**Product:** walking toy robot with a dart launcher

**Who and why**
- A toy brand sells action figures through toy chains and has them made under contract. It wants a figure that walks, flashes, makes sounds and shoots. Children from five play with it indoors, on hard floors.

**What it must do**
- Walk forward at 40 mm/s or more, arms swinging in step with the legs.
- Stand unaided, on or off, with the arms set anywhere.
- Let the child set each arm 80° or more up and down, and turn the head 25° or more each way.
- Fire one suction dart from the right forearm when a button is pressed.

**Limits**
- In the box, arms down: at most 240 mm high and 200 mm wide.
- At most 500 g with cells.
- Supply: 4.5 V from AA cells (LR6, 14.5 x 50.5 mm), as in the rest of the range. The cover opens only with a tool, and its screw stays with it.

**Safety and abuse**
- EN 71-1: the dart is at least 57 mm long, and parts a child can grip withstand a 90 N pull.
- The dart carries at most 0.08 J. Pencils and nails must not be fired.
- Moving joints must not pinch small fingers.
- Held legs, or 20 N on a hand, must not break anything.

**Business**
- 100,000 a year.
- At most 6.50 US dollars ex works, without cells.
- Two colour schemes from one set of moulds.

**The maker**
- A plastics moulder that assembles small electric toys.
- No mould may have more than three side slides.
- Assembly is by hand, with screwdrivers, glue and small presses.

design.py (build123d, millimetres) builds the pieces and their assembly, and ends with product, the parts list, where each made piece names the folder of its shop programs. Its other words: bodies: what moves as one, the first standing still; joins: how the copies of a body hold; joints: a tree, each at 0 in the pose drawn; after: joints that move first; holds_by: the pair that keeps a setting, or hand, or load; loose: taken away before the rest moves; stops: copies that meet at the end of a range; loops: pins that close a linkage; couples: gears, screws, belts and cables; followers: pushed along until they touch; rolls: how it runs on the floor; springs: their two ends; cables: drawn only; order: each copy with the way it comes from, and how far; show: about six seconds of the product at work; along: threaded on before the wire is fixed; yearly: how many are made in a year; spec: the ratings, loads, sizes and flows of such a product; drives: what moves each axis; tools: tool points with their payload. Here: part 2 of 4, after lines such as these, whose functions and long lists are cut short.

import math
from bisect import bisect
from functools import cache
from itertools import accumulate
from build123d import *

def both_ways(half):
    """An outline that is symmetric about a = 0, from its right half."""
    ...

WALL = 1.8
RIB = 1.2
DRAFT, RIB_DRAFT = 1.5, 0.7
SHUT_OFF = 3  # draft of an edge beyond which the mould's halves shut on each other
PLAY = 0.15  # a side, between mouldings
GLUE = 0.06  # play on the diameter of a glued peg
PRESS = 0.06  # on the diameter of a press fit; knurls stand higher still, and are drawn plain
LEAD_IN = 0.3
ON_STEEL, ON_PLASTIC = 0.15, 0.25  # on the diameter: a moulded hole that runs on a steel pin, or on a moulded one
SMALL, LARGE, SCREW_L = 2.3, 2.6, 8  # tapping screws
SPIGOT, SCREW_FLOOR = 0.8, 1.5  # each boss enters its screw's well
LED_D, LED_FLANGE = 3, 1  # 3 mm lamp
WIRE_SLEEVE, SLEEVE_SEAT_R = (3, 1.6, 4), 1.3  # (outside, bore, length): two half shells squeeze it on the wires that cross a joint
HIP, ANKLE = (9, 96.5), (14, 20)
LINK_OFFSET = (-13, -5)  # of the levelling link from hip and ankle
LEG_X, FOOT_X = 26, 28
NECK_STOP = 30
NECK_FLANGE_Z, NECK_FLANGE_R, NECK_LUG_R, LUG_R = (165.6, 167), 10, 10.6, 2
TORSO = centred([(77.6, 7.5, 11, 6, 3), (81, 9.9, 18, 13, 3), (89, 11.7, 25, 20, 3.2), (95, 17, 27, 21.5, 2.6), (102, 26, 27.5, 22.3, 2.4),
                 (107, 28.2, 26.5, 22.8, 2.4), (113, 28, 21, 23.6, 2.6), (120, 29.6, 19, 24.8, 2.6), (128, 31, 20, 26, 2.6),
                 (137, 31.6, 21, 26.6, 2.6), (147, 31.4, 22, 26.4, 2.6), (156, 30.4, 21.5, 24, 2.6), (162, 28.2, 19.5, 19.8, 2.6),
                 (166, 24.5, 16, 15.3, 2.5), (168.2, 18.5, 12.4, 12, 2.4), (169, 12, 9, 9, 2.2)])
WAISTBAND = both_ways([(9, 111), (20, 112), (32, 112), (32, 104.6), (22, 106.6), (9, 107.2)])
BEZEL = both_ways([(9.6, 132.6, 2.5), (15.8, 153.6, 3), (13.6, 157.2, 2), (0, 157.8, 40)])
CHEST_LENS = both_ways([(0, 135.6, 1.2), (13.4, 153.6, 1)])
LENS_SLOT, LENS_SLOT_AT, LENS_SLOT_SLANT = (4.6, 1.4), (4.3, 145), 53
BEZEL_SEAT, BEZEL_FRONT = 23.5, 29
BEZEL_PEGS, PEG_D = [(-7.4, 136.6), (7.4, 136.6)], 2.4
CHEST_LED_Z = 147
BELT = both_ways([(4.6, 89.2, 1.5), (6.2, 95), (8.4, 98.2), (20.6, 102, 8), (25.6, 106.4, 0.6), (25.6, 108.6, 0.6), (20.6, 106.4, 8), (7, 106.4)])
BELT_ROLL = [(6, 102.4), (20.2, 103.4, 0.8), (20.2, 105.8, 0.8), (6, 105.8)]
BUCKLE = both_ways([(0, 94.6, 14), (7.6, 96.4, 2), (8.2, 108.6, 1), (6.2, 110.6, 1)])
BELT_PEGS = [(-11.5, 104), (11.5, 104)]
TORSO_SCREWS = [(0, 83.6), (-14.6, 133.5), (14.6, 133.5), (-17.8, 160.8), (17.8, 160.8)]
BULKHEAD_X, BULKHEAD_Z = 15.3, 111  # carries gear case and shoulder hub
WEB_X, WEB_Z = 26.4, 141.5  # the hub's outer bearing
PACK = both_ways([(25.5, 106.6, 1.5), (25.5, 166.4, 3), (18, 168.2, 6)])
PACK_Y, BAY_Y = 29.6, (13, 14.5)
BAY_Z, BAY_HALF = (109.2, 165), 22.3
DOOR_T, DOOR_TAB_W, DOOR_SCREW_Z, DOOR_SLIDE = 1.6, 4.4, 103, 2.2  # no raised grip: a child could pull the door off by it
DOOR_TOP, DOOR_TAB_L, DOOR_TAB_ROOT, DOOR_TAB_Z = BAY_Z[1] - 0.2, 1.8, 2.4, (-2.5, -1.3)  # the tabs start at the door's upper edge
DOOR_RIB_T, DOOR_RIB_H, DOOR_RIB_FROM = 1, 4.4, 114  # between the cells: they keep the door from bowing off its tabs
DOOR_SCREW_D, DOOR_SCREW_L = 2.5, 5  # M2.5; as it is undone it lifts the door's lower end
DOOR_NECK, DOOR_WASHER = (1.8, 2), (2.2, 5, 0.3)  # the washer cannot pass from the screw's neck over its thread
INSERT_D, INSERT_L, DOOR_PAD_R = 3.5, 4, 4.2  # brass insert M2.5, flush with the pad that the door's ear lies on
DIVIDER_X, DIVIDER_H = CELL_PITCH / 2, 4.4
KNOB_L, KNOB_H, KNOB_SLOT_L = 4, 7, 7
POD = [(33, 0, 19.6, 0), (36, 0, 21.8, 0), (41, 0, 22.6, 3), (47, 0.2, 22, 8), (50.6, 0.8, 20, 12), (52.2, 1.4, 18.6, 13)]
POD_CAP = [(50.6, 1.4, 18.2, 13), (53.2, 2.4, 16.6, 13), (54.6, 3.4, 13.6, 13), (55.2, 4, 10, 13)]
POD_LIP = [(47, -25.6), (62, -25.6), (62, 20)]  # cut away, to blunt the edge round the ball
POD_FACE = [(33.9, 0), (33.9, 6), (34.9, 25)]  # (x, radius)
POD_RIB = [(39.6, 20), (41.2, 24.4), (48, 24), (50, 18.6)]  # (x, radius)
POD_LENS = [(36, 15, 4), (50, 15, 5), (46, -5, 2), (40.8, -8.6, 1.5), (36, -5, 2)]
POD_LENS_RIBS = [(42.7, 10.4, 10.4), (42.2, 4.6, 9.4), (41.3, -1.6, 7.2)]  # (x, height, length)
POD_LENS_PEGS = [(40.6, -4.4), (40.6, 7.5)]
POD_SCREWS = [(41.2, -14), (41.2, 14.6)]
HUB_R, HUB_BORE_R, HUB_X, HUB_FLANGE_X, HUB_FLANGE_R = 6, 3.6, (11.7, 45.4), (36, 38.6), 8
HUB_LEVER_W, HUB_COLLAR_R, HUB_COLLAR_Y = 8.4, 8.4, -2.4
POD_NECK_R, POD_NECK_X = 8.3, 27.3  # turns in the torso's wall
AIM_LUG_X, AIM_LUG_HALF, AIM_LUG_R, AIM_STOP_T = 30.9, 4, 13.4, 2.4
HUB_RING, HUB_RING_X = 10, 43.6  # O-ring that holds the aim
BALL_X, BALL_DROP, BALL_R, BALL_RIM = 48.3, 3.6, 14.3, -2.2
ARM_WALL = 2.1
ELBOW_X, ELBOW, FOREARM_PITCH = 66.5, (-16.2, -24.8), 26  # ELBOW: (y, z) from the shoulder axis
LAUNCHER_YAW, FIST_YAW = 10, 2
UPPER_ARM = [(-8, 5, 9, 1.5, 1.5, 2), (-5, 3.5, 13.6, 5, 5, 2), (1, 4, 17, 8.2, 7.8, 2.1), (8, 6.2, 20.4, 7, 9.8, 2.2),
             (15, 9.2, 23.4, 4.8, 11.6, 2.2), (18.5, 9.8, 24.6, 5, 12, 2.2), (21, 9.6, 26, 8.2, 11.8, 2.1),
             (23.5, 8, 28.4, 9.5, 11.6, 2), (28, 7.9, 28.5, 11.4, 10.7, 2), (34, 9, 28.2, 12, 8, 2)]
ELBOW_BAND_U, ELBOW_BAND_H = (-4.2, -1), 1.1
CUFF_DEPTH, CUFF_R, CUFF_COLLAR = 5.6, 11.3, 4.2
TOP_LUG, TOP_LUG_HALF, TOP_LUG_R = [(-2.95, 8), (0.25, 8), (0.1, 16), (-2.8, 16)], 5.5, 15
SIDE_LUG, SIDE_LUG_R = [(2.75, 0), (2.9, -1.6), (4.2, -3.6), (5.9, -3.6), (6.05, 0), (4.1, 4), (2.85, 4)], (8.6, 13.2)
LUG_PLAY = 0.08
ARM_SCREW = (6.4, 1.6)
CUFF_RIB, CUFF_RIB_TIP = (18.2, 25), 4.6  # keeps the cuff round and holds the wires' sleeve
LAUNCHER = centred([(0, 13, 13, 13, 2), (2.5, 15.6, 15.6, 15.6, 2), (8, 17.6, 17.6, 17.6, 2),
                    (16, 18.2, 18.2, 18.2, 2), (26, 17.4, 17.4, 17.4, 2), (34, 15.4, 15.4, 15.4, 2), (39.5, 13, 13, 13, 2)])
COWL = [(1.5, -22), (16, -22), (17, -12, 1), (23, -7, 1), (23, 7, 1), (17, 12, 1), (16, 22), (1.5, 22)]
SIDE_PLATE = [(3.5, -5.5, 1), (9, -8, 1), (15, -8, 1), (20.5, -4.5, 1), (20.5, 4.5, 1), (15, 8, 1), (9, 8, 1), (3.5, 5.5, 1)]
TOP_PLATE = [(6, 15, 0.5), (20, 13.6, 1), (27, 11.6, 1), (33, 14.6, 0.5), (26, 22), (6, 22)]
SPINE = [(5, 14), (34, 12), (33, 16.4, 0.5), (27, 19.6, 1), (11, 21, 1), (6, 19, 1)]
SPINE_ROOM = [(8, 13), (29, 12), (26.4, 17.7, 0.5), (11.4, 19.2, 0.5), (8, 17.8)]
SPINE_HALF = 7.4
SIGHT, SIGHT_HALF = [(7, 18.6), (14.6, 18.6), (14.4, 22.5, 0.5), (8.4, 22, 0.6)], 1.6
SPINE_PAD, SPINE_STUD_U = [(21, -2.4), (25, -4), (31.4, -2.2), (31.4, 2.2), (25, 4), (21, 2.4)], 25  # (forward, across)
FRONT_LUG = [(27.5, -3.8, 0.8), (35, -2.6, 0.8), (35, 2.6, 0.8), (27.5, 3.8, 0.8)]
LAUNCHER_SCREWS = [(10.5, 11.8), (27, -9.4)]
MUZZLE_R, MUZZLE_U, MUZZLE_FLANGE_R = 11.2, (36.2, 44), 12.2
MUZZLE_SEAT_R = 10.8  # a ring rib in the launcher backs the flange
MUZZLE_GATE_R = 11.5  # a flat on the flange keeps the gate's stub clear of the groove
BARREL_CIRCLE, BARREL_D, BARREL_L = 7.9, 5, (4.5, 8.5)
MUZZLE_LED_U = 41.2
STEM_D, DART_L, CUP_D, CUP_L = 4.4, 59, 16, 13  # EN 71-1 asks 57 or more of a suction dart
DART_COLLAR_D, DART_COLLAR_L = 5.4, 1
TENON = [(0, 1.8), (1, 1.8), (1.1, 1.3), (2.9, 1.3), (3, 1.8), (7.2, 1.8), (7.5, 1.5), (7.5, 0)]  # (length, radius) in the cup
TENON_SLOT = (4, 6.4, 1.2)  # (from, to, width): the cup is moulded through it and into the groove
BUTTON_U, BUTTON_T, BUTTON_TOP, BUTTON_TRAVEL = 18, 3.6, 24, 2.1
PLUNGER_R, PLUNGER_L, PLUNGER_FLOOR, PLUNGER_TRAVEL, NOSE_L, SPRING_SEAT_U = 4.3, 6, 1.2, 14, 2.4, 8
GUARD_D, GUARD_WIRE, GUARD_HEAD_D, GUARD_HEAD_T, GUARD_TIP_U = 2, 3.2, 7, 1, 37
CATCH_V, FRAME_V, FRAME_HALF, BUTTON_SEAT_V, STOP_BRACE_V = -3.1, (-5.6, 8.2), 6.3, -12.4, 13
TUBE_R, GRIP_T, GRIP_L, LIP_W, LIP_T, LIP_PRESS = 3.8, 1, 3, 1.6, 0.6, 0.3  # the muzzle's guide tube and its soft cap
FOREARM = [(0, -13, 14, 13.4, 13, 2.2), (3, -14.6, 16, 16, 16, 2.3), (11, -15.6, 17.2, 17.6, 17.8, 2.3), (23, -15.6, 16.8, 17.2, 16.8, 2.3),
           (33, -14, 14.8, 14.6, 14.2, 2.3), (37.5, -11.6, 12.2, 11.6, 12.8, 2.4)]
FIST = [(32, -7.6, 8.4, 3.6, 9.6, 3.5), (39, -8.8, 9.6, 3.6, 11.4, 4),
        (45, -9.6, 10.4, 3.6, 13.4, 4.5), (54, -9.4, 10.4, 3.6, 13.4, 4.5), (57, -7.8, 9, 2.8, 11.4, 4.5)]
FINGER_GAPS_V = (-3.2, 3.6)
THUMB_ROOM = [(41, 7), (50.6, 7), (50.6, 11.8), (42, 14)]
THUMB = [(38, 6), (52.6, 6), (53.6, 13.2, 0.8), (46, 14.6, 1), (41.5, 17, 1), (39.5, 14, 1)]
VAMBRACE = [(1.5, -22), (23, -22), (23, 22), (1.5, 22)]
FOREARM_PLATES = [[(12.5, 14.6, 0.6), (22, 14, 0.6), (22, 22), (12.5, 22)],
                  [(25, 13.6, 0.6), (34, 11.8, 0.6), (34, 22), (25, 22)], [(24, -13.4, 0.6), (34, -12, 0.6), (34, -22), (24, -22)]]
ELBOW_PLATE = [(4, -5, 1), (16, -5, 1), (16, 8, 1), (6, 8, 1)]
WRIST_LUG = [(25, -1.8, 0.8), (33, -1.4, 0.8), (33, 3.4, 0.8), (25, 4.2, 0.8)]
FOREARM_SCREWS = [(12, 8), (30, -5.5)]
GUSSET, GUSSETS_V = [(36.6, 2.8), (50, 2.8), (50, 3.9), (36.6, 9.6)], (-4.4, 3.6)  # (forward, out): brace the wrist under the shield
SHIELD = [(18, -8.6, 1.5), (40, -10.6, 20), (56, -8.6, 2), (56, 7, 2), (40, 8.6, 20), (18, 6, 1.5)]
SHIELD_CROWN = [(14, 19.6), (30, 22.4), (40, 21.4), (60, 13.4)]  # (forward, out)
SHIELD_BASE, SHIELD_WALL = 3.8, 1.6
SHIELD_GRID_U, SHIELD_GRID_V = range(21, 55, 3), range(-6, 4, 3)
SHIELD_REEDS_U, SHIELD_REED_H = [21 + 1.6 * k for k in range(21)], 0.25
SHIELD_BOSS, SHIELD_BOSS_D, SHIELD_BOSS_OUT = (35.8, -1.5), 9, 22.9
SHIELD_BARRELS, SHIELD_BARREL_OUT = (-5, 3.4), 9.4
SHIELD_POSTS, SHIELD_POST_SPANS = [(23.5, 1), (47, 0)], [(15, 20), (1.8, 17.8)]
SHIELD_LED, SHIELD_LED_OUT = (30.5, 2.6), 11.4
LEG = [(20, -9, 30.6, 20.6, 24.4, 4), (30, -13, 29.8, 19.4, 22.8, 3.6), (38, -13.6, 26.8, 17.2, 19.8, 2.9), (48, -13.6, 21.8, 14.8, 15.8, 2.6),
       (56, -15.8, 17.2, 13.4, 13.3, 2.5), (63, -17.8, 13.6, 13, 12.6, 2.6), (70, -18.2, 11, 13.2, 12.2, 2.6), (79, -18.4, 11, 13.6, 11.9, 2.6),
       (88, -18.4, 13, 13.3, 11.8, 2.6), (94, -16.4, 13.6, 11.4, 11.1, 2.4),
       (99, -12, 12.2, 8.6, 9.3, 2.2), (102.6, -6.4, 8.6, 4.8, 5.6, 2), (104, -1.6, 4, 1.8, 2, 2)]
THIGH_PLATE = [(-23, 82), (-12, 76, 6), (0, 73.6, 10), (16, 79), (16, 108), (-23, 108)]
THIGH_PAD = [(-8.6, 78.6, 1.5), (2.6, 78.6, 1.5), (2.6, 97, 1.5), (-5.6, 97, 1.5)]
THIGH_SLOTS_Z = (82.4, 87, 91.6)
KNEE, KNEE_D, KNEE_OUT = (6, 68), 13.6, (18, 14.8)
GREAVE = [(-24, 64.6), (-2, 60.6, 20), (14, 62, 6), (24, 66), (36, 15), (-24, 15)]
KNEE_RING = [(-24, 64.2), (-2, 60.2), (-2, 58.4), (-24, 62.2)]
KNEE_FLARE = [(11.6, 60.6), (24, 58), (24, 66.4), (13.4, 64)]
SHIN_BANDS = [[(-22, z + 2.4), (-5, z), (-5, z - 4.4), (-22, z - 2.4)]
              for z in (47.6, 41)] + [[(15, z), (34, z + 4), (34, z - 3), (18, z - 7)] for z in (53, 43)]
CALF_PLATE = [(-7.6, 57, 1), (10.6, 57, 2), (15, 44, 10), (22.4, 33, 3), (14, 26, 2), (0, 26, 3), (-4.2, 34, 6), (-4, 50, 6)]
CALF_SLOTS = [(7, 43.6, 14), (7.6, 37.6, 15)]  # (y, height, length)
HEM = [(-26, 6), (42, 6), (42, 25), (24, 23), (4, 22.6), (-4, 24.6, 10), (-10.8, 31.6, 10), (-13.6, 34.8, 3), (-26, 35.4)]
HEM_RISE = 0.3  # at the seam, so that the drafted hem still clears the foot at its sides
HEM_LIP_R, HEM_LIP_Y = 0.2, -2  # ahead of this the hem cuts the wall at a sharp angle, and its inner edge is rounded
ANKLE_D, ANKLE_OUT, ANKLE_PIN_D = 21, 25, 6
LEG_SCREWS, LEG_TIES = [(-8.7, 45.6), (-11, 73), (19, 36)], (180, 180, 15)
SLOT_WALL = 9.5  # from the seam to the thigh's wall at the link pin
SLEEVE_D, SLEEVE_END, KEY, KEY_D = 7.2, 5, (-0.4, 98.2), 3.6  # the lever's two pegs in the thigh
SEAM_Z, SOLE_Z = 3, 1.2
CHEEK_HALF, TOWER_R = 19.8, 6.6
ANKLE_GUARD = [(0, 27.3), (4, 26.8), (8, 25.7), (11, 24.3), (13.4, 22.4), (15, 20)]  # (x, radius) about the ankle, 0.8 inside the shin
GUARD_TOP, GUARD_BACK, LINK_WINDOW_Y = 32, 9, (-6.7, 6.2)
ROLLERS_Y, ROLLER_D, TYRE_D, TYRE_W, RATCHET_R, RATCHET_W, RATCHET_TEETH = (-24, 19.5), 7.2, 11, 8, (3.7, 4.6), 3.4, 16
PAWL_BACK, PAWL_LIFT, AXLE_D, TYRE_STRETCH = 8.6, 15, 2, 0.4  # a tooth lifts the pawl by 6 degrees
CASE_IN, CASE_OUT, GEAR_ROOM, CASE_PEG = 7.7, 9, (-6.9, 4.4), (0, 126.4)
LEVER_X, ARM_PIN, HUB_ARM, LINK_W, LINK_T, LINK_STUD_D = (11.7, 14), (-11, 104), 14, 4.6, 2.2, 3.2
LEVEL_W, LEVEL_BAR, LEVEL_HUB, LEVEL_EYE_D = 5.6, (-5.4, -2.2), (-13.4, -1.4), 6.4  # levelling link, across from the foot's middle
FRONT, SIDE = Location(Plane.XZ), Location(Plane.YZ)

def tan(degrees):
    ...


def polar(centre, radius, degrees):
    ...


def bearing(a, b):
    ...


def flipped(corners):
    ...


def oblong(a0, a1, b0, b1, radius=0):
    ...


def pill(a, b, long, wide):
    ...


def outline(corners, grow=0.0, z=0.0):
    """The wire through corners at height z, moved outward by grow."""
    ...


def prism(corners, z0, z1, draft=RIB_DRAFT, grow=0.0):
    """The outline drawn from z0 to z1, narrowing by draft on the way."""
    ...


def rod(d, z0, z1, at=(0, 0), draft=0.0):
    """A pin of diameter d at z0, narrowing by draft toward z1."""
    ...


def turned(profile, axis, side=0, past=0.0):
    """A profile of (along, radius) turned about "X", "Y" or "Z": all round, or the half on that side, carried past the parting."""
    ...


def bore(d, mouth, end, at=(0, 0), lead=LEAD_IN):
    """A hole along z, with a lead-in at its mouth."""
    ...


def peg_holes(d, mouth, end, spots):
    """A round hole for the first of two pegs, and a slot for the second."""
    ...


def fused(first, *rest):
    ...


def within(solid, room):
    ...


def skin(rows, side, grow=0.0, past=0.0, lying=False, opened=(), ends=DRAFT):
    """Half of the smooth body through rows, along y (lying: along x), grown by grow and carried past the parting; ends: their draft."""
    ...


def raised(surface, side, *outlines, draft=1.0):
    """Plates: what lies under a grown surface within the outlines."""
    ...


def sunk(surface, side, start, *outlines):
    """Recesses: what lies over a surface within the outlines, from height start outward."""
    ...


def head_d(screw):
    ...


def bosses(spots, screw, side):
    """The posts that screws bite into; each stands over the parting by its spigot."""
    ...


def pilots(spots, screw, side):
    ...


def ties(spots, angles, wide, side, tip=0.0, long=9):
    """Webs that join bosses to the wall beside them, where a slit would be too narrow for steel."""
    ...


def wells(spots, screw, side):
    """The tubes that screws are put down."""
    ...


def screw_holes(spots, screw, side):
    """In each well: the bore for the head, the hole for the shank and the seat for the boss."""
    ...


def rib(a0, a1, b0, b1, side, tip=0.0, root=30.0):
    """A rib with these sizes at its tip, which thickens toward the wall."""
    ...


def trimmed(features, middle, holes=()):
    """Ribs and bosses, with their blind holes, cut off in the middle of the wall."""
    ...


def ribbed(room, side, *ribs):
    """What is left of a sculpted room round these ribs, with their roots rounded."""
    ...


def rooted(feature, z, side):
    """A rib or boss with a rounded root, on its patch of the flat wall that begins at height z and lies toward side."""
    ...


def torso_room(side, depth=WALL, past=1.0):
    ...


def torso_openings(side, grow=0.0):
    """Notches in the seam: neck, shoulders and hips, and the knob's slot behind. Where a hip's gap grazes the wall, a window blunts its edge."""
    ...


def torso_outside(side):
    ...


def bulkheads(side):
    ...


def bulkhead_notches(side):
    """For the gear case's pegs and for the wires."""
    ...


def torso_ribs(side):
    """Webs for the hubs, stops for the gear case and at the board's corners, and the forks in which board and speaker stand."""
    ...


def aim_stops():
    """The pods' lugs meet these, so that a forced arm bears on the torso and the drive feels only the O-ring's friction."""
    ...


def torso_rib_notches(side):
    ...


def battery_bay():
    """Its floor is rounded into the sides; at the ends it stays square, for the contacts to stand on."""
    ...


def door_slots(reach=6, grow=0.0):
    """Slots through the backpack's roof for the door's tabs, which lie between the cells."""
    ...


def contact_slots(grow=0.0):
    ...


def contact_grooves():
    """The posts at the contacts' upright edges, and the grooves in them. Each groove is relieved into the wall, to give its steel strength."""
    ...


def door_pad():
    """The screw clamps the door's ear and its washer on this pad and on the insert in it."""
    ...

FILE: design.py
def make_torso_back():
    (low, high), (posts, grooves) = BAY_Z, contact_grooves()
    with BuildPart() as torso:
        add(skin(TORSO, -1))
        add(raised(skin(TORSO, -1, 0.9), -1, WAISTBAND))
        add(prism(PACK, 0, -PACK_Y, 1))
        add(torso_outside(-1))
        add(door_pad())
        bay_box = prism(oblong(-BAY_HALF - WALL, BAY_HALF + WALL, low - 2.2, high + 5), -BAY_Y[0], -32, -RIB_DRAFT)
        add(ribbed(torso_room(-1) - bay_box, -1, *bulkheads(-1)), mode=Mode.SUBTRACT)
        stop_x = NECK_LUG_R * math.sin(math.radians(NECK_STOP)) + LUG_R
        stops = [rib(*sorted((way * stop_x, way * (stop_x + 2 * RIB))), NECK_FLANGE_Z[0] + 0.2, 172, -1, 7.6) for way in (1, -1)]
        add(trimmed([*stops, *aim_stops(), *torso_ribs(-1), *wells(TORSO_SCREWS, LARGE, -1)],
                    torso_room(-1, WALL / 2, 1.5), torso_rib_notches(-1)))
        add(bulkhead_notches(-1), mode=Mode.SUBTRACT)
        add(prism(oblong(-stop_x - 0.05, stop_x + 0.05, NECK_FLANGE_Z[0] - 1, NECK_FLANGE_Z[1]), 1, -NECK_LUG_R - LUG_R - 0.3),
            mode=Mode.SUBTRACT)  # the neck's lug swings here
        add(battery_bay(), mode=Mode.SUBTRACT)
        add([rooted(rib(x - RIB / 2, x + RIB / 2, low + 8, high - 8, 1, -BAY_Y[1] - DIVIDER_H, -BAY_Y[1] + 0.5), -BAY_Y[1], 1)
             for x in (-DIVIDER_X, DIVIDER_X)])  # between the cells
        add(posts)
        add(grooves, mode=Mode.SUBTRACT)
        add(torso_openings(-1), mode=Mode.SUBTRACT)
        add(screw_holes(TORSO_SCREWS, LARGE, -1), mode=Mode.SUBTRACT)
        add([*contact_slots(), *door_slots(), rod(INSERT_D - PRESS, -20, -32, (0, DOOR_SCREW_Z))], mode=Mode.SUBTRACT)
    return torso.part


def make_chest_bezel():
    with BuildPart() as bezel:
        add(prism(BEZEL, BEZEL_SEAT, BEZEL_FRONT - 0.8, 1))
        add(prism(BEZEL, BEZEL_FRONT - 0.8, BEZEL_FRONT, 40, -(BEZEL_FRONT - 0.8 - BEZEL_SEAT) * tan(1)))
        add(prism(CHEST_LENS, BEZEL_FRONT - 0.5, BEZEL_FRONT + 0.5, 20, 1.4))  # rim round the lens
        add(prism(BEZEL, BEZEL_SEAT - 1, BEZEL_FRONT - 1.4, 1, -RIB), mode=Mode.SUBTRACT)
        add(prism(CHEST_LENS, BEZEL_SEAT, BEZEL_FRONT + 1, 0), mode=Mode.SUBTRACT)
        add([rod(PEG_D - GLUE, BEZEL_SEAT - WALL, BEZEL_FRONT - 1, at) for at in BEZEL_PEGS])
    return bezel.part


def make_chest_lens():
    with BuildPart() as lens:
        add(prism(CHEST_LENS, BEZEL_SEAT, BEZEL_FRONT - 1.45, 1, 0.5))  # skirt, shut in behind the bezel
        add(prism(CHEST_LENS, BEZEL_FRONT - 1.45, BEZEL_FRONT + 0.2, 1, -0.1))
        add(prism(CHEST_LENS, BEZEL_SEAT - 1, BEZEL_FRONT - 1.6, 1, -0.9), mode=Mode.SUBTRACT)
        add(rod(4.6, BEZEL_FRONT + 0.6, BEZEL_FRONT - 0.2, (0, CHEST_LED_Z + 1), 30), mode=Mode.SUBTRACT)
        groove, (x, z) = prism(pill(0, 0, *LENS_SLOT), BEZEL_FRONT - 0.3, BEZEL_FRONT + 1, -5), LENS_SLOT_AT
        add([Pos(way * x, z) * Rot(0, 0, way * LENS_SLOT_SLANT) * groove for way in (1, -1)], mode=Mode.SUBTRACT)
    return lens.part


def make_belt():
    with BuildPart() as belt:
        add(within(skin(TORSO, 1, 2.1), prism(BELT, 4, 32, 1)))
        add(within(skin(TORSO, 1, 2.8), fused(prism(BELT_ROLL, 4, 32, 1), prism(flipped(BELT_ROLL), 4, 32, 1))))
        add(within(skin(TORSO, 1, 3.4), prism(BUCKLE, 4, 32, 1)))
        add(skin(TORSO, 1, 0.03), mode=Mode.SUBTRACT)
        add(within(skin(TORSO, 1, 1.0), prism(WAISTBAND, 3, 32, 1, PLAY)), mode=Mode.SUBTRACT)
        add([rod(PEG_D - GLUE, 18.6, 22.6, at) for at in BELT_PEGS])
    return belt.part


def make_battery_door():
    (low, high), root = BAY_Z, DOOR_TOP - DOOR_TAB_ROOT
    with BuildPart() as door:
        add(prism(oblong(-BAY_HALF - 1.6, BAY_HALF + 1.6, low - 1.4, high - 2.4, 2), 0, DOOR_T, 5))
        add(prism(oblong(-5, 5, DOOR_SCREW_Z - DOOR_SLIDE - 4.4, low, 2), 0, DOOR_T - 0.2, 5))
        add(prism(oblong(-BAY_HALF + 0.3, BAY_HALF - 0.3, high - 5, DOOR_TOP, 0.5), 0.2, DOOR_T - 0.2, 0))
        for x in (-DIVIDER_X, DIVIDER_X):
            add(prism(oblong(x - DOOR_TAB_W / 2, x + DOOR_TAB_W / 2, root, DOOR_TOP), DOOR_TAB_Z[0], 0.5, 0))
            add(prism(oblong(x - DOOR_TAB_W / 2, x + DOOR_TAB_W / 2, root, DOOR_TOP + DOOR_TAB_L), *DOOR_TAB_Z, 0))
            add(rooted(prism(oblong(x - DOOR_RIB_T / 2, x + DOOR_RIB_T / 2, DOOR_RIB_FROM, root + 0.4), 0.5, -DOOR_RIB_H), 0, 1))
        add([rod(DOOR_SCREW_D + 0.2, -1, 3, (0, DOOR_SCREW_Z)), rod(DOOR_WASHER[1] - PRESS, -1, DOOR_WASHER[2], (0, DOOR_SCREW_Z))], mode=Mode.SUBTRACT)
    return door.part


def make_switch_knob():
    shutter = KNOB_SLOT_L / 2 + 0.5
    with BuildPart() as knob:
        add(prism(oblong(-shutter, shutter, -2.05, 2.05, 0.5), 0, 1.1, 0))  # shutter behind the slot
        add(prism(oblong(-KNOB_L / 2, KNOB_L / 2, -1.7, 1.7, 0.4), 0.8, KNOB_H, 1))
        add(prism(oblong(-0.96, 0.96, -0.71, 0.71), -1, 3.9, 0), mode=Mode.SUBTRACT)
    return knob.part


# ---- Shoulder pod, drawn as the left one

ELBOW_FROM_BALL = (ELBOW[0], ELBOW[1] + BALL_DROP)
ARM_SLOPE = bearing((0, 0), ELBOW_FROM_BALL)
ARM_FRAME = Pos(BALL_X, 0, -BALL_DROP) * Rot(ARM_SLOPE, 0, 0)  # upper arm, from the shoulder axis


def forearm_frame(way):
    """Forearm from the shoulder axis; way is 1 on the left. Its z points to the robot's right."""
    yaw = -FIST_YAW if way > 0 else -LAUNCHER_YAW
    forward = Location(Plane(origin=(0, 0, 0), x_dir=(0, -1, 0), z_dir=(-1, 0, 0)))
    return Pos(way * ELBOW_X, *ELBOW) * Rot(FOREARM_PITCH, 0, 0) * Rot(0, 0, yaw) * forward


def rings(rows, side, grow=0.0, past=0.0):
    """Half of a body through tilted rings."""
    wires = []
    for k, (x, drop, radius, tilt) in enumerate(rows):
        a, b = rows[max(k - 1, 0)], rows[min(k + 1, len(rows) - 1)]
        normal = Vector(a[2] - b[2], b[0] - a[0]).normalized() * grow
        centre, r = Vector(x + normal.X, -drop, -side * past), radius + normal.Y
        up = Vector(math.sin(math.radians(tilt)), math.cos(math.radians(tilt))) * r
        wires.append(Wire([Edge.make_three_point_arc(centre + up, centre + (0, 0, side * (r + past)), centre - up),
                           Edge.make_line(centre - up, centre + up)]))
    return Solid.make_loft(wires)


def pod_face(side, depth=0.0):
    """What lies inboard of the pod's inner face."""
    return turned([(25, 0), *((x + depth, r) for x, r in POD_FACE), (25, POD_FACE[-1][1])], "X", side, 3)


def pod_room(side, depth=WALL, past=1.0):
    return rings([*POD[:4], (50, 1, 19.8, 12), *POD_CAP[1:]], side, -depth, past) - pod_face(side, depth)


def pod_openings(side, grow=0.0):
    """For the ball and the hub. The hub's ends in a cone, on which the mould's halves shut."""
    r = HUB_R + PLAY + grow
    return [Pos(BALL_X, -BALL_DROP) * ball(side, PLAY + grow, 2, BALL_RIM - PLAY - grow),
            turned([(WEB_X - r / 2, 0), (WEB_X, r), (40, r), (40, HUB_R + 0.2), (47, HUB_R + 0.2), (47, 0)], "X", side, 1.7)]


def pod_rib(side, start, sweep):
    """The band round the pod, from the seam at angle start."""
    face = Face(Wire.make_polygon([(x, r, 0) for x, r in POD_RIB])).rotate(Axis.X, start)
    return Solid.revolve(face, sweep, Axis((0, 0, 0), (side * (1 if start == 0 else -1), 0, 0))).rotate(Axis((44, 0, 0), (0, 0, 1)), -3)


def pod_half(side):
    rim = BALL_X + BALL_RIM - PLAY - 0.1
    with BuildPart() as pod:
        add([rings(POD, side), rings(POD_CAP, side)])
        add([pod_face(side), prism(POD_LIP, -side, side * 30, -1)], mode=Mode.SUBTRACT)
        add([pod_rib(side, 0, 36 if side > 0 else 55), pod_rib(side, 180, 32)])
        if side > 0:
            add(within(rings(POD, 1, 0.8), prism(POD_LENS, 6, 30, 1, 1.3)))  # frame round the lens
        add(turned([(POD_NECK_X, 0), (POD_NECK_X + 0.15, POD_NECK_R), (POD_FACE[-1][0], POD_NECK_R), (POD_FACE[-1][0], 0)], "X", side))
        add(pod_room(side), mode=Mode.SUBTRACT)
        inside = [rib(HUB_RING_X - 1.1, HUB_RING_X + 1.1, -9.5, 9.5, side),
                  rib(HUB_RING_X, rim, -9.4, -8.2, side), rib(HUB_RING_X, rim, 8.2, 9.4, side)]  # grips the O-ring and backs the ball
        inside.append(rib(POD_SCREWS[1][0] + 1, rim + 2.4, BALL_R - BALL_DROP + 0.9,
                          BALL_R - BALL_DROP + 0.9 + RIB, side, 0 if side > 0 else 2))  # the ball's brim lies against it
        inside += ties(POD_SCREWS, (-90, 90), 3, side) + ties(POD_SCREWS, (62, -66), 2, side, long=5.6)
        if side > 0:
            add(prism(oblong(POD_NECK_X + 0.3, AIM_LUG_X, -AIM_LUG_HALF, AIM_LUG_HALF, 0.4), HUB_R - 2, AIM_LUG_R, 0.55))  # stops the aim
            add(trimmed(inside + bosses(POD_SCREWS, SMALL, 1), pod_room(1, WALL / 2, 1.5), pilots(POD_SCREWS, SMALL, 1)))
            add([pod_lens_seat(), *peg_holes(PEG_D, 12, 30, POD_LENS_PEGS)], mode=Mode.SUBTRACT)
        else:
            add(trimmed(inside + wells(POD_SCREWS, SMALL, -1), pod_room(-1, WALL / 2, 1.5)))
            add(screw_holes(POD_SCREWS, SMALL, -1), mode=Mode.SUBTRACT)
        add(pod_openings(side), mode=Mode.SUBTRACT)
    return pod.part


def pod_lens_seat():
    return prism(POD_LENS, 7, 30, -1.0) - rings(POD, 1, 0.1)


def mirrored(piece, about=Plane.YZ):
    with BuildPart() as other:
        add(piece)
        mirror(about=about, mode=Mode.REPLACE)
    return other.part


@cache
def make_left_pod_front():
    return pod_half(1)


@cache
def make_left_pod_back():
    return pod_half(-1)


def make_right_pod_front():
    return mirrored(make_left_pod_front())


def make_right_pod_back():
    return mirrored(make_left_pod_back())


@cache
def make_left_pod_lens():
    with BuildPart() as lens:
        add(within(rings(POD, 1, 2.2), prism(POD_LENS, 7, 30, 1, -0.05)))
        add(sunk(rings(POD, 1, 1.4), 1, 8, *(pill(x, z, long - 1, 3) for x, z, long in POD_LENS_RIBS)), mode=Mode.SUBTRACT)
        add(rings(POD, 1, 0.13, 1), mode=Mode.SUBTRACT)
        for x, z in POD_LENS_PEGS:
            surface = math.sqrt(POD[2][2] ** 2 - z**2)
            add(rod(PEG_D - GLUE, surface - 2.2, surface + 0.9, (x, z)))
    return lens.part


def make_right_pod_lens():
    return mirrored(make_left_pod_lens())


def hub_bore(grow=0.0, past=1.0):
    """The wires' way."""
    (x0, x1), r = HUB_X, HUB_BORE_R + grow
    return turned([(x0 - 0.5, 0), (x0 - 0.5, r), (x1 + past, r + (x1 + past - x0) * tan(RIB_DRAFT)), (x1 + past, 0)], "X")


def make_shoulder_hub():
    """Drawn along x; it parts through its axis, and a slide forms the bore."""
    (x0, x1), (f0, f1), groove = HUB_X, HUB_FLANGE_X, HUB_RING / 2
    with BuildPart() as hub:
        add(turned([(x0, 0), (x0 + 0.15, HUB_R), (f0 - 0.1, HUB_R), (f0, HUB_FLANGE_R), (f1 - 0.1, HUB_FLANGE_R), (f1, HUB_R),
                    (HUB_RING_X - 0.95, HUB_R), (HUB_RING_X - 0.85, groove), (HUB_RING_X + 0.85, groove),
                    (HUB_RING_X + 0.95, HUB_R), (x1 - 0.3, HUB_R), (x1, HUB_R - 0.3), (x1 + 0.15, 0)], "X"))
        collar = turned([(x0 + 0.2, HUB_R - 1), (x0 + 0.3, HUB_COLLAR_R), (BULKHEAD_X - 0.95, HUB_COLLAR_R), (BULKHEAD_X - 0.8, HUB_R - 1)], "X")
        add(within(collar, prism(oblong(0, x1, -HUB_ARM, HUB_COLLAR_Y), -10, 10, 0)))  # only in front: the chest's bulkhead locks it in last
        add(prism(oblong(-HUB_ARM - 2.9, -HUB_BORE_R - 0.4, -HUB_LEVER_W / 2, HUB_LEVER_W / 2, 2.5), x0 + 0.1, x0 + 2.4, 0).moved(SIDE))  # lever
        add(turned([(CASE_OUT + 0.4, 0), (CASE_OUT + 0.4, 1.3), (CASE_OUT + 0.7, LINK_STUD_D / 2), (x0 + 1, LINK_STUD_D / 2), (x0 + 1, 0)],
                   "X").moved(Pos(0, -HUB_ARM)))  # pin for the arm link
        add(hub_bore(), mode=Mode.SUBTRACT)
    return hub.part

# ---- Upper arm, drawn as the left one


def ball(side, grow=0.0, past=0.0, rim=BALL_RIM):
    sphere = Solid.make_sphere(BALL_R + grow, Plane((0, 0, 0), x_dir=(0, 0, -side), z_dir=(1, 0, 0)))
    return within(sphere, prism(oblong(rim, 30, -30, 30), -side * past, side * 30, 1))


def arm_room(side, depth=ARM_WALL, past=1.0):
    return fused(skin(UPPER_ARM[1:], side, -depth, past, opened=("end",)), ball(side, -depth, past + 0.2, BALL_RIM - depth))


def in_forearm(solid, way):
    """What is drawn on that side's forearm, in the frame of the left upper arm."""
    placed = forearm_frame(way) * solid
    return ARM_FRAME.inverse() * (placed if way > 0 else placed.mirror(Plane.YZ))


@cache
def cuff_lugs(way, grow=0.0):
    """In the forearm's frame. Their faces lie along the pulls of both moulds, and the two at the sides straddle the cuff's seam."""
    tilt, (root, tip) = FOREARM_PITCH - ARM_SLOPE - 180, SIDE_LUG_R
    sphere = lambda r, along: Solid.make_sphere(r + grow, Plane((along, 0, 0), x_dir=(0, -1, 0), z_dir=(1, 0, 0)))
    taper = prism(oblong(-6, 6, -TOP_LUG_HALF - 0.8, TOP_LUG_HALF + 0.8), 6, 17, 10, grow).rotate(Axis.X, -90)
    top = within(fused(*(prism(TOP_LUG, 0, side * 8, 0.6, grow) for side in (1, -1))), taper & sphere(TOP_LUG_R, 0))
    lugs = [top.rotate(Axis.Z, tilt)]
    for side in (1, -1):
        seam = -side * CUFF_R * math.sin(math.radians(FIST_YAW if way > 0 else LAUNCHER_YAW)) * tan(tilt)
        lug = within(prism(SIDE_LUG, side * root, side * 15, 0.6, grow), sphere(tip, 4.4))
        lugs.append(lug.rotate(Axis.Z, tilt).moved(Pos(0, seam)))
    return lugs


def elbow_band(side, way):
    """The face of it that would be undercut is filled out along the pull."""
    slab = in_forearm(prism(oblong(*ELBOW_BAND_U, -25, 25), -25, 25, 0), way)
    rim = Wire.make_circle(CUFF_R + 0.4, Plane((ELBOW_BAND_U[side > 0] - side * 0.05, 0, 0), x_dir=(0, side, 0), z_dir=(1, 0, 0)))
    return within(skin(UPPER_ARM, side, ELBOW_BAND_H), slab + Solid.extrude(in_forearm(Face(rim), way), (0, side * 0.3, -side * 18)))


def cuff_end(side, way, grow=0.0):
    """What lies beyond the cuff. The back half ends nearly square to its parting, so that it draws."""
    beyond = in_forearm(prism(oblong(CUFF_DEPTH - grow, 30, -25, 25), -25, 25, 0), way)
    if side < 0:
        return beyond
    return Solid.extrude((beyond & Face.make_rect(200, 200)).face().moved(Pos(0, 2 * tan(SHUT_OFF), -2)), (0, -20 * tan(SHUT_OFF), 20))


def ball_end(side):
    """What lies beyond the ball's rim. Its face leans, for the mould's halves to shut on."""
    return prism(oblong(-30, BALL_RIM - 0.8, -30, 30), -side * 2, side * 20, -SHUT_OFF)


def upper_arm_half(side, way):
    top = BALL_R + 0.8
    brim = prism(both_ways([(BALL_R - 0.8, 2), (top * abs(tan(ARM_SLOPE + 90)), top)]), BALL_RIM, BALL_RIM + 2, 0)
    x, s = CUFF_RIB
    tongue = prism(oblong(x - 4, x + 4, s - 0.55, s + 0.55), side * 0.05,
                   side * (CUFF_RIB_TIP + 0.5), -RIB_DRAFT) - Pos(x, s) * Rot(90, 0, 0) * rod(2 * SLEEVE_SEAT_R, -2, 2)
    cuff_rib = rib(0, 32, s - 0.65, s + 0.65, side, CUFF_RIB_TIP) + tongue
    with BuildPart() as arm:
        add([ball(side), skin(UPPER_ARM, side), elbow_band(side, way)])
        add(cuff_end(side, way), mode=Mode.SUBTRACT)
        add([within(in_forearm(lug, way), rod(200, 0, side * 30)) for lug in cuff_lugs(way)[side > 0:]])
        add(within((SIDE * brim).rotate(Axis.X, -ARM_SLOPE),
                   prism(oblong(BALL_RIM + 0.2, BALL_RIM + 1.9, -30, 30), 0, side * 30, 0.6)))  # its flat keeps the arm from turning in the pod
        add(arm_room(side), mode=Mode.SUBTRACT)
        if side < 0:
            add(trimmed([cuff_rib, *bosses([ARM_SCREW], SMALL, -1)], arm_room(-1, ARM_WALL / 2, 1.5), pilots([ARM_SCREW], SMALL, -1)))
        else:
            add(trimmed([cuff_rib, *wells([ARM_SCREW], SMALL, 1)], arm_room(1, ARM_WALL / 2, 1.5)))
            add(screw_holes([ARM_SCREW], SMALL, 1), mode=Mode.SUBTRACT)
    return arm.part


def make_left_upper_arm_front():
    return upper_arm_half(-1, 1)


def make_left_upper_arm_back():
    return upper_arm_half(1, 1)


def make_right_upper_arm_front():
    return mirrored(upper_arm_half(-1, -1))


def make_right_upper_arm_back():
    return mirrored(upper_arm_half(1, -1))


# ---- Launcher


def cuff_hole(side, grow=0.0):
    return turned([(-3, 0), (-3, CUFF_R + grow), (CUFF_DEPTH + 0.2, CUFF_R + grow), (CUFF_DEPTH + 0.2, 0)], "X", side, 1.3)


def cuff_collar(side):
    """Thickens the wall round the cuff, and carries the pockets for its lugs."""
    return fused(prism(oblong(0.6, CUFF_COLLAR, -22, 22), 0, side * 22, -RIB_DRAFT),
                 rib(CUFF_COLLAR - 0.4, CUFF_DEPTH + 3, CUFF_R - 0.1, 21, side, 0, 22),
                 rib(CUFF_COLLAR - 0.4, CUFF_DEPTH + 1.6, -7, 4.6, side, 10, 22))


def launcher_openings(side, grow=0.0):
    u0 = MUZZLE_U[0]
    muzzle = turned([(u0 - 2, 0), (u0 - 2, MUZZLE_SEAT_R), (u0 - 0.15, MUZZLE_SEAT_R),
                     (u0 - 0.1, MUZZLE_FLANGE_R + 0.1), (u0 + 1.4, MUZZLE_FLANGE_R + 0.1),
                     (u0 + 1.45, MUZZLE_R + 0.1 + grow), (43, MUZZLE_R + 0.1 + grow), (43, 0)], "X", side, 1.4)
    button = prism(oblong(BUTTON_U - BUTTON_T / 2 - PLAY, BUTTON_U + BUTTON_T / 2 + PLAY, 12, 25), -side, side * (3 + PLAY + grow), 0, grow)
    return [muzzle, button]


def launcher_half(side):
    back, front = BUTTON_U - BUTTON_T / 2 - PLAY, BUTTON_U + BUTTON_T / 2 + PLAY
    (low, high), head, groove = FRAME_V, SPRING_SEAT_U - GUARD_HEAD_T - 0.05, GUARD_HEAD_D / 2 + 0.1
    with BuildPart() as half:
        add(skin(LAUNCHER, side, lying=True))
        add(raised(skin(LAUNCHER, side, 0.7, lying=True), side, COWL))
        add(raised(skin(LAUNCHER, side, 1.7, lying=True), side, SIDE_PLATE, TOP_PLATE, FRONT_LUG, draft=2))
        add([prism(SPINE, 0, side * SPINE_HALF, 12), prism(SIGHT, 0, side * SIGHT_HALF, 8)])
        for proud, shape in ((0.7, prism(SPINE_PAD, 15, 25, 0)), (1.3, rod(4, 15, 25, (SPINE_STUD_U, 0)))):
            add(within(prism(SPINE, 0, side * SPINE_HALF, 12, proud), shape.rotate(Axis.X, -90)))
        ways = [rib(u0, u1, v - RIB / 2, v + RIB / 2, side, 3.7) for v in (-3, 3)
                for u0, u1 in ((SPRING_SEAT_U + 1, back - 0.25), (front + 0.25, BUTTON_U + PLUNGER_TRAVEL - 2.6))]  # the plunger's
        add(ribbed(skin(LAUNCHER, side, -WALL, 1, lying=True), side, *ways), mode=Mode.SUBTRACT)
        add(prism(SPINE_ROOM, -side, side * (SPINE_HALF - 2), 10), mode=Mode.SUBTRACT)
        add(within(cuff_collar(side), skin(LAUNCHER, side, -WALL / 4, 1.5, lying=True)))
        add(cuff_hole(side), mode=Mode.SUBTRACT)
        inside = [rib(head - 1, SPRING_SEAT_U + RIB, -5, 5, side)]
        inside += [rib(u0, u0 + RIB, low - BUTTON_TRAVEL - 0.6, 4.4, side, PLUNGER_R + 0.4) for u0 in (back - RIB - 0.1, front + 0.1)]  # button's ways
        inside += [rib(back - 0.6, front + 0.6, v0, v0 + RIB, side, 3.3) for v0 in (high, low - BUTTON_TRAVEL - RIB)]  # its stops
        inside.append(rib(BUTTON_U - RIB / 2, BUTTON_U + RIB / 2, high + RIB / 2, STOP_BRACE_V, side, 3.5))  # braces the upper stop
        inside.append(rib(back - 0.6, front + 0.6, BUTTON_SEAT_V - RIB, BUTTON_SEAT_V, side))
        inside.append(rib(MUZZLE_U[0] - 0.15 - RIB, MUZZLE_U[0] + 0.8, -16, 16, side))  # the back wall of the muzzle's groove
        pocket = turned([(head, 0), (head, groove), (SPRING_SEAT_U + 0.05, groove), (SPRING_SEAT_U + 0.05, 3.1),
                         (SPRING_SEAT_U + 2.6, 3.1), (SPRING_SEAT_U + 2.6, 0)], "X")  # holds the guard pin's head and the spring's end
        lead_in = turned([(front + 0.2, 0), (front + 0.2, PLUNGER_R + 0.7), (front + 1.2, PLUNGER_R), (front + 1.2, 0)], "X")
        middle = skin(LAUNCHER, side, -WALL / 2, 1.5, lying=True)
        if side > 0:
            add(trimmed(inside + bosses(LAUNCHER_SCREWS, SMALL, 1), middle, pilots(LAUNCHER_SCREWS, SMALL, 1)))
        else:
            add(trimmed(inside + wells(LAUNCHER_SCREWS, SMALL, -1), middle))
            add(screw_holes(LAUNCHER_SCREWS, SMALL, -1), mode=Mode.SUBTRACT)
        add([pocket, lead_in, *launcher_openings(side), *cuff_lugs(-1, LUG_PLAY)], mode=Mode.SUBTRACT)
        add(rib(MUZZLE_U[0] - 0.5, MUZZLE_U[0] + 1.8, -1, 1, side, MUZZLE_R + 0.15, 13.4))  # key for the muzzle
    return half.part


def make_launcher_outer():
    return launcher_half(1)


def make_launcher_inner():
    return launcher_half(-1)


CATCH_U = BUTTON_U - BUTTON_T / 2
TUBE_U = CATCH_U + PLUNGER_TRAVEL + GRIP_T


def make_muzzle():
    """Along z, at its distance from the elbow; y is up."""
    (u0, u1), tube = MUZZLE_U, TUBE_U
    with BuildPart() as muzzle:
        add(turned([(u0, MUZZLE_R - 1.2), (u0, MUZZLE_FLANGE_R), (u0 + 1.3, MUZZLE_FLANGE_R), (u0 + 1.3, MUZZLE_R), (u1 - 0.8, MUZZLE_R - 0.12),
                    (u1, MUZZLE_R - 0.9), (u1, 4.6), (u1 + 1.4, 4.3), (u1 + 1.4, 3.2), (u1 + 0.6, STEM_D / 2 + 0.15),
                    (tube + 0.4, STEM_D / 2 + 0.32), (tube, STEM_D / 2 + 0.7),
                    (tube, TUBE_R), (u1 - 1.6, TUBE_R + 0.2), (u1 - 1.6, MUZZLE_R - 1.3)], "Z"))
        for k in range(6):
            at, tip = polar((0, 0), BARREL_CIRCLE, 90 + 60 * k), u1 + BARREL_L[k % 2]
            add([rod(BARREL_D, u1 - 0.5, tip - 2, at, 2), rod(3.4, tip - 2.2, tip, at, 6)])
            if k:
                add(rod(2.4, u1 - 1.7, tip - 3, at, 1), mode=Mode.SUBTRACT)
        add(rod(BARREL_D, MUZZLE_LED_U, u1 - 1, (0, BARREL_CIRCLE)))  # holds the lamp
        add(rod(LED_D + GLUE, MUZZLE_LED_U - 1, MUZZLE_LED_U + 4.3, (0, BARREL_CIRCLE)), mode=Mode.SUBTRACT)
        add([prism(oblong(*sorted((way * (MUZZLE_R + 0.05), way * 14)), -1.15, 1.15), u0 - 1, u0 + 2, 0) for way in (1, -1)], mode=Mode.SUBTRACT)
        add(prism(oblong(-6, 6, -14, -MUZZLE_GATE_R), u0 - 1, u0 + 2, 0), mode=Mode.SUBTRACT)
    return muzzle.part


def make_dart_grip():
    """A cap on the guide tube's end, at z = 0. It cushions the plunger, and three lips keep the dart from sliding out."""
    hole, skirt = STEM_D / 2 + 1, TUBE_R - 0.2
    with BuildPart() as grip:
        add(turned([(-GRIP_T, hole), (-GRIP_T, skirt + 1.1), (GRIP_L, skirt + 1), (GRIP_L, skirt + 0.05), (0, skirt), (0, hole)], "Z"))
        with BuildSketch(Plane.XY.offset(-GRIP_T)):
            with PolarLocations(STEM_D / 2 - LIP_PRESS, 3):
                Rectangle(1.6, LIP_W, align=(Align.MIN, Align.CENTER))
        extrude(amount=LIP_T)
    return grip.part


def make_plunger():
    """z = 0 is the face that the catch holds. It slides on the guard pin, and its collar is longer than the gap in its ways."""
    with BuildPart() as plunger:
        add(turned([(0, PLUNGER_R), (0, STEM_D / 2), (NOSE_L, STEM_D / 2 - 0.06), (NOSE_L, 0), (-PLUNGER_L, 0), (-PLUNGER_L, 1.98),
                    (-PLUNGER_FLOOR, 2.04), (-PLUNGER_FLOOR, 3.1), (-PLUNGER_L, 3.15),
                    (-PLUNGER_L, PLUNGER_R - 0.35), (0.6 - PLUNGER_L, PLUNGER_R - 0.05)], "Z"))
        add(bore(GUARD_D + ON_PLASTIC, -PLUNGER_L, NOSE_L + 1), mode=Mode.SUBTRACT)
    return plunger.part


def guard_profile():
    """(length, radius), from the face under the head."""
    r, tip = GUARD_D / 2, GUARD_TIP_U - SPRING_SEAT_U
    return [(-GUARD_HEAD_T, 0), (-GUARD_HEAD_T, GUARD_HEAD_D / 2), (0, GUARD_HEAD_D / 2), (0, GUARD_WIRE / 2), (0.6, GUARD_WIRE / 2),
            (1.6, r), (tip - 0.5, r), (tip, r - LEAD_IN), (tip, 0)]


def make_guard_pin():
    """It stands fast, 4.4 ahead of the fired plunger: only the hollow dart passes over it, and a nail stops on it."""
    with BuildPart() as pin:
        add(turned(guard_profile(), "Z"))
    return pin.part


def make_fire_button():
    """y is up from the bore and z forward; the plunger passes through its window."""
    low, high = FRAME_V
    with BuildPart() as button:
        with BuildSketch():
            add(Face(outline([(-FRAME_HALF, low, 0.6), (-1.3, low), (-1.3, low - 3, 0.6), (1.3, low - 3, 0.6), (1.3, low), (FRAME_HALF, low, 0.6),
                              (FRAME_HALF, high, 0.6), (3, high),
                              (3, BUTTON_TOP, 1.4), (-3, BUTTON_TOP, 1.4), (-3, high), (-FRAME_HALF, high, 0.6)])))
            add(Face(outline(oblong(-PLUNGER_R - 0.3, PLUNGER_R + 0.3, CATCH_V, PLUNGER_R + BUTTON_TRAVEL + 0.3, 0.5))), mode=Mode.SUBTRACT)
        extrude(amount=BUTTON_T)
        add(SIDE * prism([(CATCH_V, 0.8), (CATCH_V + 0.5, 0.8), (CATCH_V + 0.5, BUTTON_T + 0.1), (CATCH_V - 1.5, BUTTON_T + 0.1)],
                         -PLUNGER_R, PLUNGER_R, 0), mode=Mode.SUBTRACT)  # lead-in
        add([prism(oblong(-2, 2, low - 4, low), z0, z0 + 1.7, 0) for z0 in (-1, BUTTON_T - 0.7)], mode=Mode.SUBTRACT)  # leaves a tongue for the spring
    return button.part


def dart_bore(start=1):
    return rod(GUARD_D + 0.55 + 2 * start * tan(0.6), -start, GUARD_TIP_U - CATCH_U - NOSE_L + 1, draft=0.6)


@cache
def make_dart_stem():
    shoulder, r, (start, end, wide) = DART_L - CUP_L, STEM_D / 2, TENON_SLOT
    with BuildPart() as stem:
        add(turned([(0, 0), (0, r - 0.25), (0.25, r), (shoulder - DART_COLLAR_L - 0.1, r), (shoulder - DART_COLLAR_L, DART_COLLAR_D / 2),
                    (shoulder, DART_COLLAR_D / 2), *((shoulder + s, radius) for s, radius in TENON)], "Z"))
        add([dart_bore(), SIDE * prism(oblong(-wide / 2, wide / 2, shoulder + start, shoulder + end, 0.3), -3, 3, 0)], mode=Mode.SUBTRACT)
    return stem.part


def stem_in_cup():
    return make_dart_stem().solid().moved(Pos(0, 0, CUP_L - DART_L))


def make_dart_cup():
    """Moulded over the stem's end."""
    with BuildPart() as cup:
        with BuildSketch(Plane.XZ):
            with BuildLine():
                Polyline((0, 0), (2.8, 0), (2.9, 8.2))
                ThreePointArc((2.9, 8.2), (5.7, 9.8), (CUP_D / 2, CUP_L - 0.7))
                Line((CUP_D / 2, CUP_L - 0.7), (CUP_D / 2 - 0.5, CUP_L))
                ThreePointArc((CUP_D / 2 - 0.5, CUP_L), (4.3, 10.65), (0.8, 9.7))
                Polyline((0.8, 9.7), (0, 9.7), (0, 0))
            make_face()
        revolve(axis=Axis.Z)
        add(stem_in_cup(), mode=Mode.SUBTRACT)
    return cup.part


# ---- Left forearm and shield


def forearm_room(side, depth=WALL, past=1.0):
    return fused(skin(FOREARM, side, -depth, past, lying=True), skin(FIST, side, -depth, past + 0.2, lying=True))


def forearm_half(side):
    with BuildPart() as half:
        add(skin(FOREARM, side, lying=True))
        add(raised(skin(FOREARM, side, 0.6, lying=True), side, VAMBRACE))
        add(raised(skin(FOREARM, side, 1.5, lying=True), side, ELBOW_PLATE, *FOREARM_PLATES, *[WRIST_LUG] * (side > 0), draft=2))
        fist = skin(FIST, side, lying=True)
        gaps = [prism(oblong(46, 60, v - 0.3, v + 0.3), -side, side * 16, -2) for v in FINGER_GAPS_V]
        add(fist - (fused(*gaps) - skin(FIST, side, -0.5, 1.2, lying=True)))
        add(prism(THUMB, 0, side * (8 if side > 0 else 1.6), 10))
        add([forearm_room(side), *[prism(THUMB_ROOM, -1.4, 6, 4)] * (side > 0)], mode=Mode.SUBTRACT)
        add(within(cuff_collar(side), forearm_room(side, WALL / 4, 1.5)))
        add([cuff_hole(side), *cuff_lugs(1, LUG_PLAY)], mode=Mode.SUBTRACT)
        if side > 0:
            add(trimmed(wells(FOREARM_SCREWS, SMALL, 1), forearm_room(1, WALL / 2, 1.5)))
            add(screw_holes(FOREARM_SCREWS, SMALL, 1), mode=Mode.SUBTRACT)
        else:
            add(trimmed(bosses(FOREARM_SCREWS, SMALL, -1), forearm_room(-1, WALL / 2, 1.5), pilots(FOREARM_SCREWS, SMALL, -1)))
            add(within(fused(*(rib(30, 55, v - RIB / 2, v + RIB / 2, 1, -10, 0) for v in GUSSETS_V)), prism(GUSSET, -10, 10, 0).rotate(Axis.X, -90)))
            add([*peg_holes(PEG_D + 0.6, -0.5, -30, SHIELD_POSTS), rod(LED_D + GLUE, -5, -30, SHIELD_LED)], mode=Mode.SUBTRACT)
    return half.part


def make_forearm_inner():
    return forearm_half(1)


def make_forearm_outer():
    return forearm_half(-1)


def shield_body(depth=0.0):
    """Its sides are drawn from the fist outward, under a crown of three facets."""
    base = SHIELD_BASE - 2 * bool(depth)
    over = prism([*((u, -out + depth) for u, out in SHIELD_CROWN), (60, -30), (14, -30)], -15, 15, 0).rotate(Axis.X, 90)
    return prism(SHIELD, -base, -26, 3, -depth + (SHIELD_BASE - base) * tan(3)) - over


def shield_seat(grow=0.0):
    return skin(FOREARM, -1, 0.75 + grow, 1, lying=True, ends=SHUT_OFF)


def make_shield():
    (u0, _), (u1, _) = SHIELD_CROWN[0], SHIELD_CROWN[-1]
    with BuildPart() as shield:
        add(shield_body())
        crest = prism([(u, -out + 0.35) for u, out in SHIELD_CROWN] + [(u1, -30), (u0, -30)], -15, 15, 0).rotate(Axis.X, 90)
        lines = [prism(oblong(u - 0.3, u + 0.3, -14, 14), -10, -26, -1) for u in SHIELD_GRID_U]
        lines += [prism(oblong(u0 + 1, u1 - 1, v - 0.3, v + 0.3), -10, -26, -1) for v in SHIELD_GRID_V]
        add(within(fused(*lines), crest), mode=Mode.SUBTRACT)  # the grid that spreads the light
        reeds = [prism(oblong(u - 0.45, u + 0.45, -14, 14), 1 - SHIELD_BASE, -26, 0.6) for u in SHIELD_REEDS_U]
        add(within(fused(*reeds), prism(SHIELD, -SHIELD_BASE, -26, 3, SHIELD_REED_H) - crest.moved(Pos(0, 0, 0.4))))
        add(rod(SHIELD_BOSS_D, -18, -SHIELD_BOSS_OUT, SHIELD_BOSS, 3))
        add([Pos(0, v, -SHIELD_BARREL_OUT) * turned([(54.6, 0), (54.6, 2.1), (58.2, 2), (58.4, 1.5), (60, 1.3), (60.2, 0)], "X")
             for v in SHIELD_BARRELS])
        add(shield_body(SHIELD_WALL), mode=Mode.SUBTRACT)
        add(shield_seat(), mode=Mode.SUBTRACT)
        for at, (tip, root) in zip(SHIELD_POSTS, SHIELD_POST_SPANS):
            add([rod(PEG_D + 0.6 - GLUE, -tip, -tip - 2.6, at), rod(PEG_D + 0.6 - GLUE, -tip - 2.6, -root, at, -RIB_DRAFT)])
    return shield.part


# ---- Leg


def cheek(side):
    """Heights of the ankle disc's inner and outer face."""
    return FOOT_X - LEG_X + side * (CHEEK_HALF + 0.3), FOOT_X - LEG_X + side * ANKLE_OUT


def leg_room(side, depth=WALL, past=1.0):
    return skin(LEG, side, -depth, past, opened=("start",))


def hem(side, grow=0.0, reach=32.0):
    return prism(HEM, -side * 2, side * reach, SHUT_OFF, HEM_RISE + grow)


def hip_bore(grow=0.0):
    return rod(head_d(LARGE) + 1.6 + 2 * grow, SLEEVE_END + SCREW_FLOOR - grow, 20, HIP, -3)


LINK_PIN = (HIP[0] + LINK_OFFSET[0], HIP[1] + LINK_OFFSET[1])
PAST_LINK_PIN = Pos(*LINK_PIN) * Rot(0, 0, bearing(HIP, LINK_PIN) + 90)  # the pin stands in the pelvis, and the thigh swings past it along x


def link_pin_slot(grow=0.0):
    """The levelling link's hub stands out through it, in view and ready for its pin. In the thigh's wall it leans more, for the mould."""
    shape, at_wall = pill(0, 0, LEVEL_EYE_D + 5.3, LEVEL_EYE_D + 0.9), grow - (SLOT_WALL + 1) * tan(RIB_DRAFT)
    rims = [outline(shape, grow, 1), outline(shape, at_wall, -SLOT_WALL), outline(shape, at_wall - (20 - SLOT_WALL) * tan(SHUT_OFF), -20)]
    return PAST_LINK_PIN * Solid.make_loft(rims, ruled=True)


def leg_half(side):
    inner, outer = cheek(side)
    knee = KNEE_OUT[side > 0]
    with BuildPart() as leg:
        add(skin(LEG, side))
        add(raised(skin(LEG, side, 0.5), side, THIGH_PLATE, GREAVE))
        add(raised(skin(LEG, side, 1.0), side, *SHIN_BANDS))
        add(raised(skin(LEG, side, 1.9), side, KNEE_RING, KNEE_FLARE, CALF_PLATE, *[THIGH_PAD] * (side > 0)))
        slots = [pill(y, z, long, 2.4) for y, z, long in CALF_SLOTS] + [pill(-2.4, z, 7, 2.4) for z in THIGH_SLOTS_Z] * (side > 0)
        add(sunk(skin(LEG, side, 1.2), side, 6, *slots), mode=Mode.SUBTRACT)
        add(turned([(0, 0), (0, KNEE_D / 2 + 0.3), (side * (knee - 1), KNEE_D / 2), (side * knee, KNEE_D / 2 - 1), (side * knee, 4),
                    (side * (knee - 0.7), 3.6), (side * (knee - 0.7), 3), (side * knee, 2.5), (side * knee, 0)], "Z").moved(Pos(*KNEE)))
        add(leg_room(side), mode=Mode.SUBTRACT)
        add(rod(KNEE_D - 2 * WALL + 0.6, -side * 2, side * (knee - 2.2), KNEE, 1), mode=Mode.SUBTRACT)
        add(hem(side), mode=Mode.SUBTRACT)
        r = ANKLE_D / 2
        add(turned([(inner, 0), (inner, r), (outer - side, r - 0.1), (outer, r - 1.1), (outer, 6.4), (outer - side * 0.8, 5.8),
                    (outer - side * 0.8, 5.2), (outer - side * 0.1, 4.4), (outer - side * 0.1, 0)], "Z").moved(Pos(*ANKLE)))
        add(rod(ANKLE_D - 2 * WALL, inner - side * 4, outer - side * 2.2, ANKLE, 1), mode=Mode.SUBTRACT)
        add(turned([(inner - side * 3.4, 1.6), (inner - side * 3.4, ANKLE_PIN_D / 2 - 0.3), (inner - side * 3.1, ANKLE_PIN_D / 2),
                    (outer - side * 2, ANKLE_PIN_D / 2 + 0.06), (outer - side * 2, 1.5)], "Z").moved(Pos(*ANKLE)))
        middle = leg_room(side, WALL / 2, 1.5)
        webs = ties(LEG_SCREWS, LEG_TIES, 3 if side > 0 else 4, side)
        if side > 0:
            add(trimmed([*webs, *bosses(LEG_SCREWS, LARGE, 1)], middle, pilots(LEG_SCREWS, LARGE, 1)))
            add(rod(SLEEVE_D + 3, 0, SLEEVE_END + 3.6, HIP, 1))
            add([hip_bore(), rod(LARGE + 0.2, -1, 10, HIP), rod(SLEEVE_D + 0.25, -1, SLEEVE_END, HIP, 0.6)], mode=Mode.SUBTRACT)
        else:
            add(trimmed([*webs, *wells(LEG_SCREWS, LARGE, -1), rod(KEY_D + 2 * RIB, -2, -20, KEY, -1), *ties([KEY], [bearing(KEY, HIP)], 4, -1, 2)],
                        middle))
            add(rod(SLEEVE_D + 3, 0, LEVER_X[1] - LEG_X, HIP, 1))
            add([*screw_holes(LEG_SCREWS, LARGE, -1), link_pin_slot(),
                 rod(SLEEVE_D + 0.12, 1, -20, HIP, -0.6), rod(KEY_D + 0.05, 1, -20, KEY, -0.6)], mode=Mode.SUBTRACT)
        fillet([edge for edge in leg.edges() if (at := edge @ 0.5).X < HEM_LIP_Y and at.Y < HEM[-1][1] and side * at.Z > 1 and middle.is_inside(at)],
               HEM_LIP_R)
    return leg.part


@cache
def make_left_leg_outer():
    return leg_half(1)


@cache
def make_left_leg_inner():
    return leg_half(-1)


def make_right_leg_outer():
    return mirrored(make_left_leg_outer(), Plane.XY)


def make_right_leg_inner():
    return mirrored(make_left_leg_inner(), Plane.XY)


# ---- Foot: x from its middle, z from its seam

AXLE_Z = TYRE_D / 2 - SEAM_Z
LINK_FOOT = (ANKLE[0] + LINK_OFFSET[0], ANKLE[1] + LINK_OFFSET[1] - SEAM_Z)
PIVOTS_Y = [y + back for y in ROLLERS_Y for back in (0, PAWL_BACK)]


def ankle_tower(depth=0.0, past=0.0):
    y, z, r = ANKLE[0], ANKLE[1] - SEAM_Z, TOWER_R - depth
    arch = SIDE * prism([(y - r - 0.4, -past), (y + r + 0.4, -past), (y + r, z + r, r - 0.3), (y - r, z + r, r - 0.3)], -25, 25, 0)
    return within(arch, prism(oblong(-CHEEK_HALF - 0.2 + depth, CHEEK_HALF + 0.2 - depth, -5, 30), -3, 30, RIB_DRAFT))

def ankle_guard(depth=0.0):
    """A dome about the ankle's axis. The shin's hem wipes over it, so that no finger gets in under the shin."""
    half = ANKLE_GUARD[-1][0] - depth
    arch = [Vector(x * half / ANKLE_GUARD[-1][0], 0, depth - r) for x, r in [*flipped(ANKLE_GUARD[:0:-1]), *ANKLE_GUARD]]
    ends = [arch[-1], Vector(half - 1.2, 0, 0), Vector(1.2 - half, 0, 0), arch[0]]
    dome = Solid.revolve(Face(Wire([Edge.make_spline(arch), *Wire.make_polygon(ends, close=False).edges()])), 360, Axis.X)
    box = prism(oblong(-half + 1.1, half - 1.1, -20, GUARD_BACK - depth), 10 - depth, GUARD_TOP - depth, 1)
    return within(dome.moved(Pos(0, ANKLE[0], ANKLE[1] - SEAM_Z)), box)
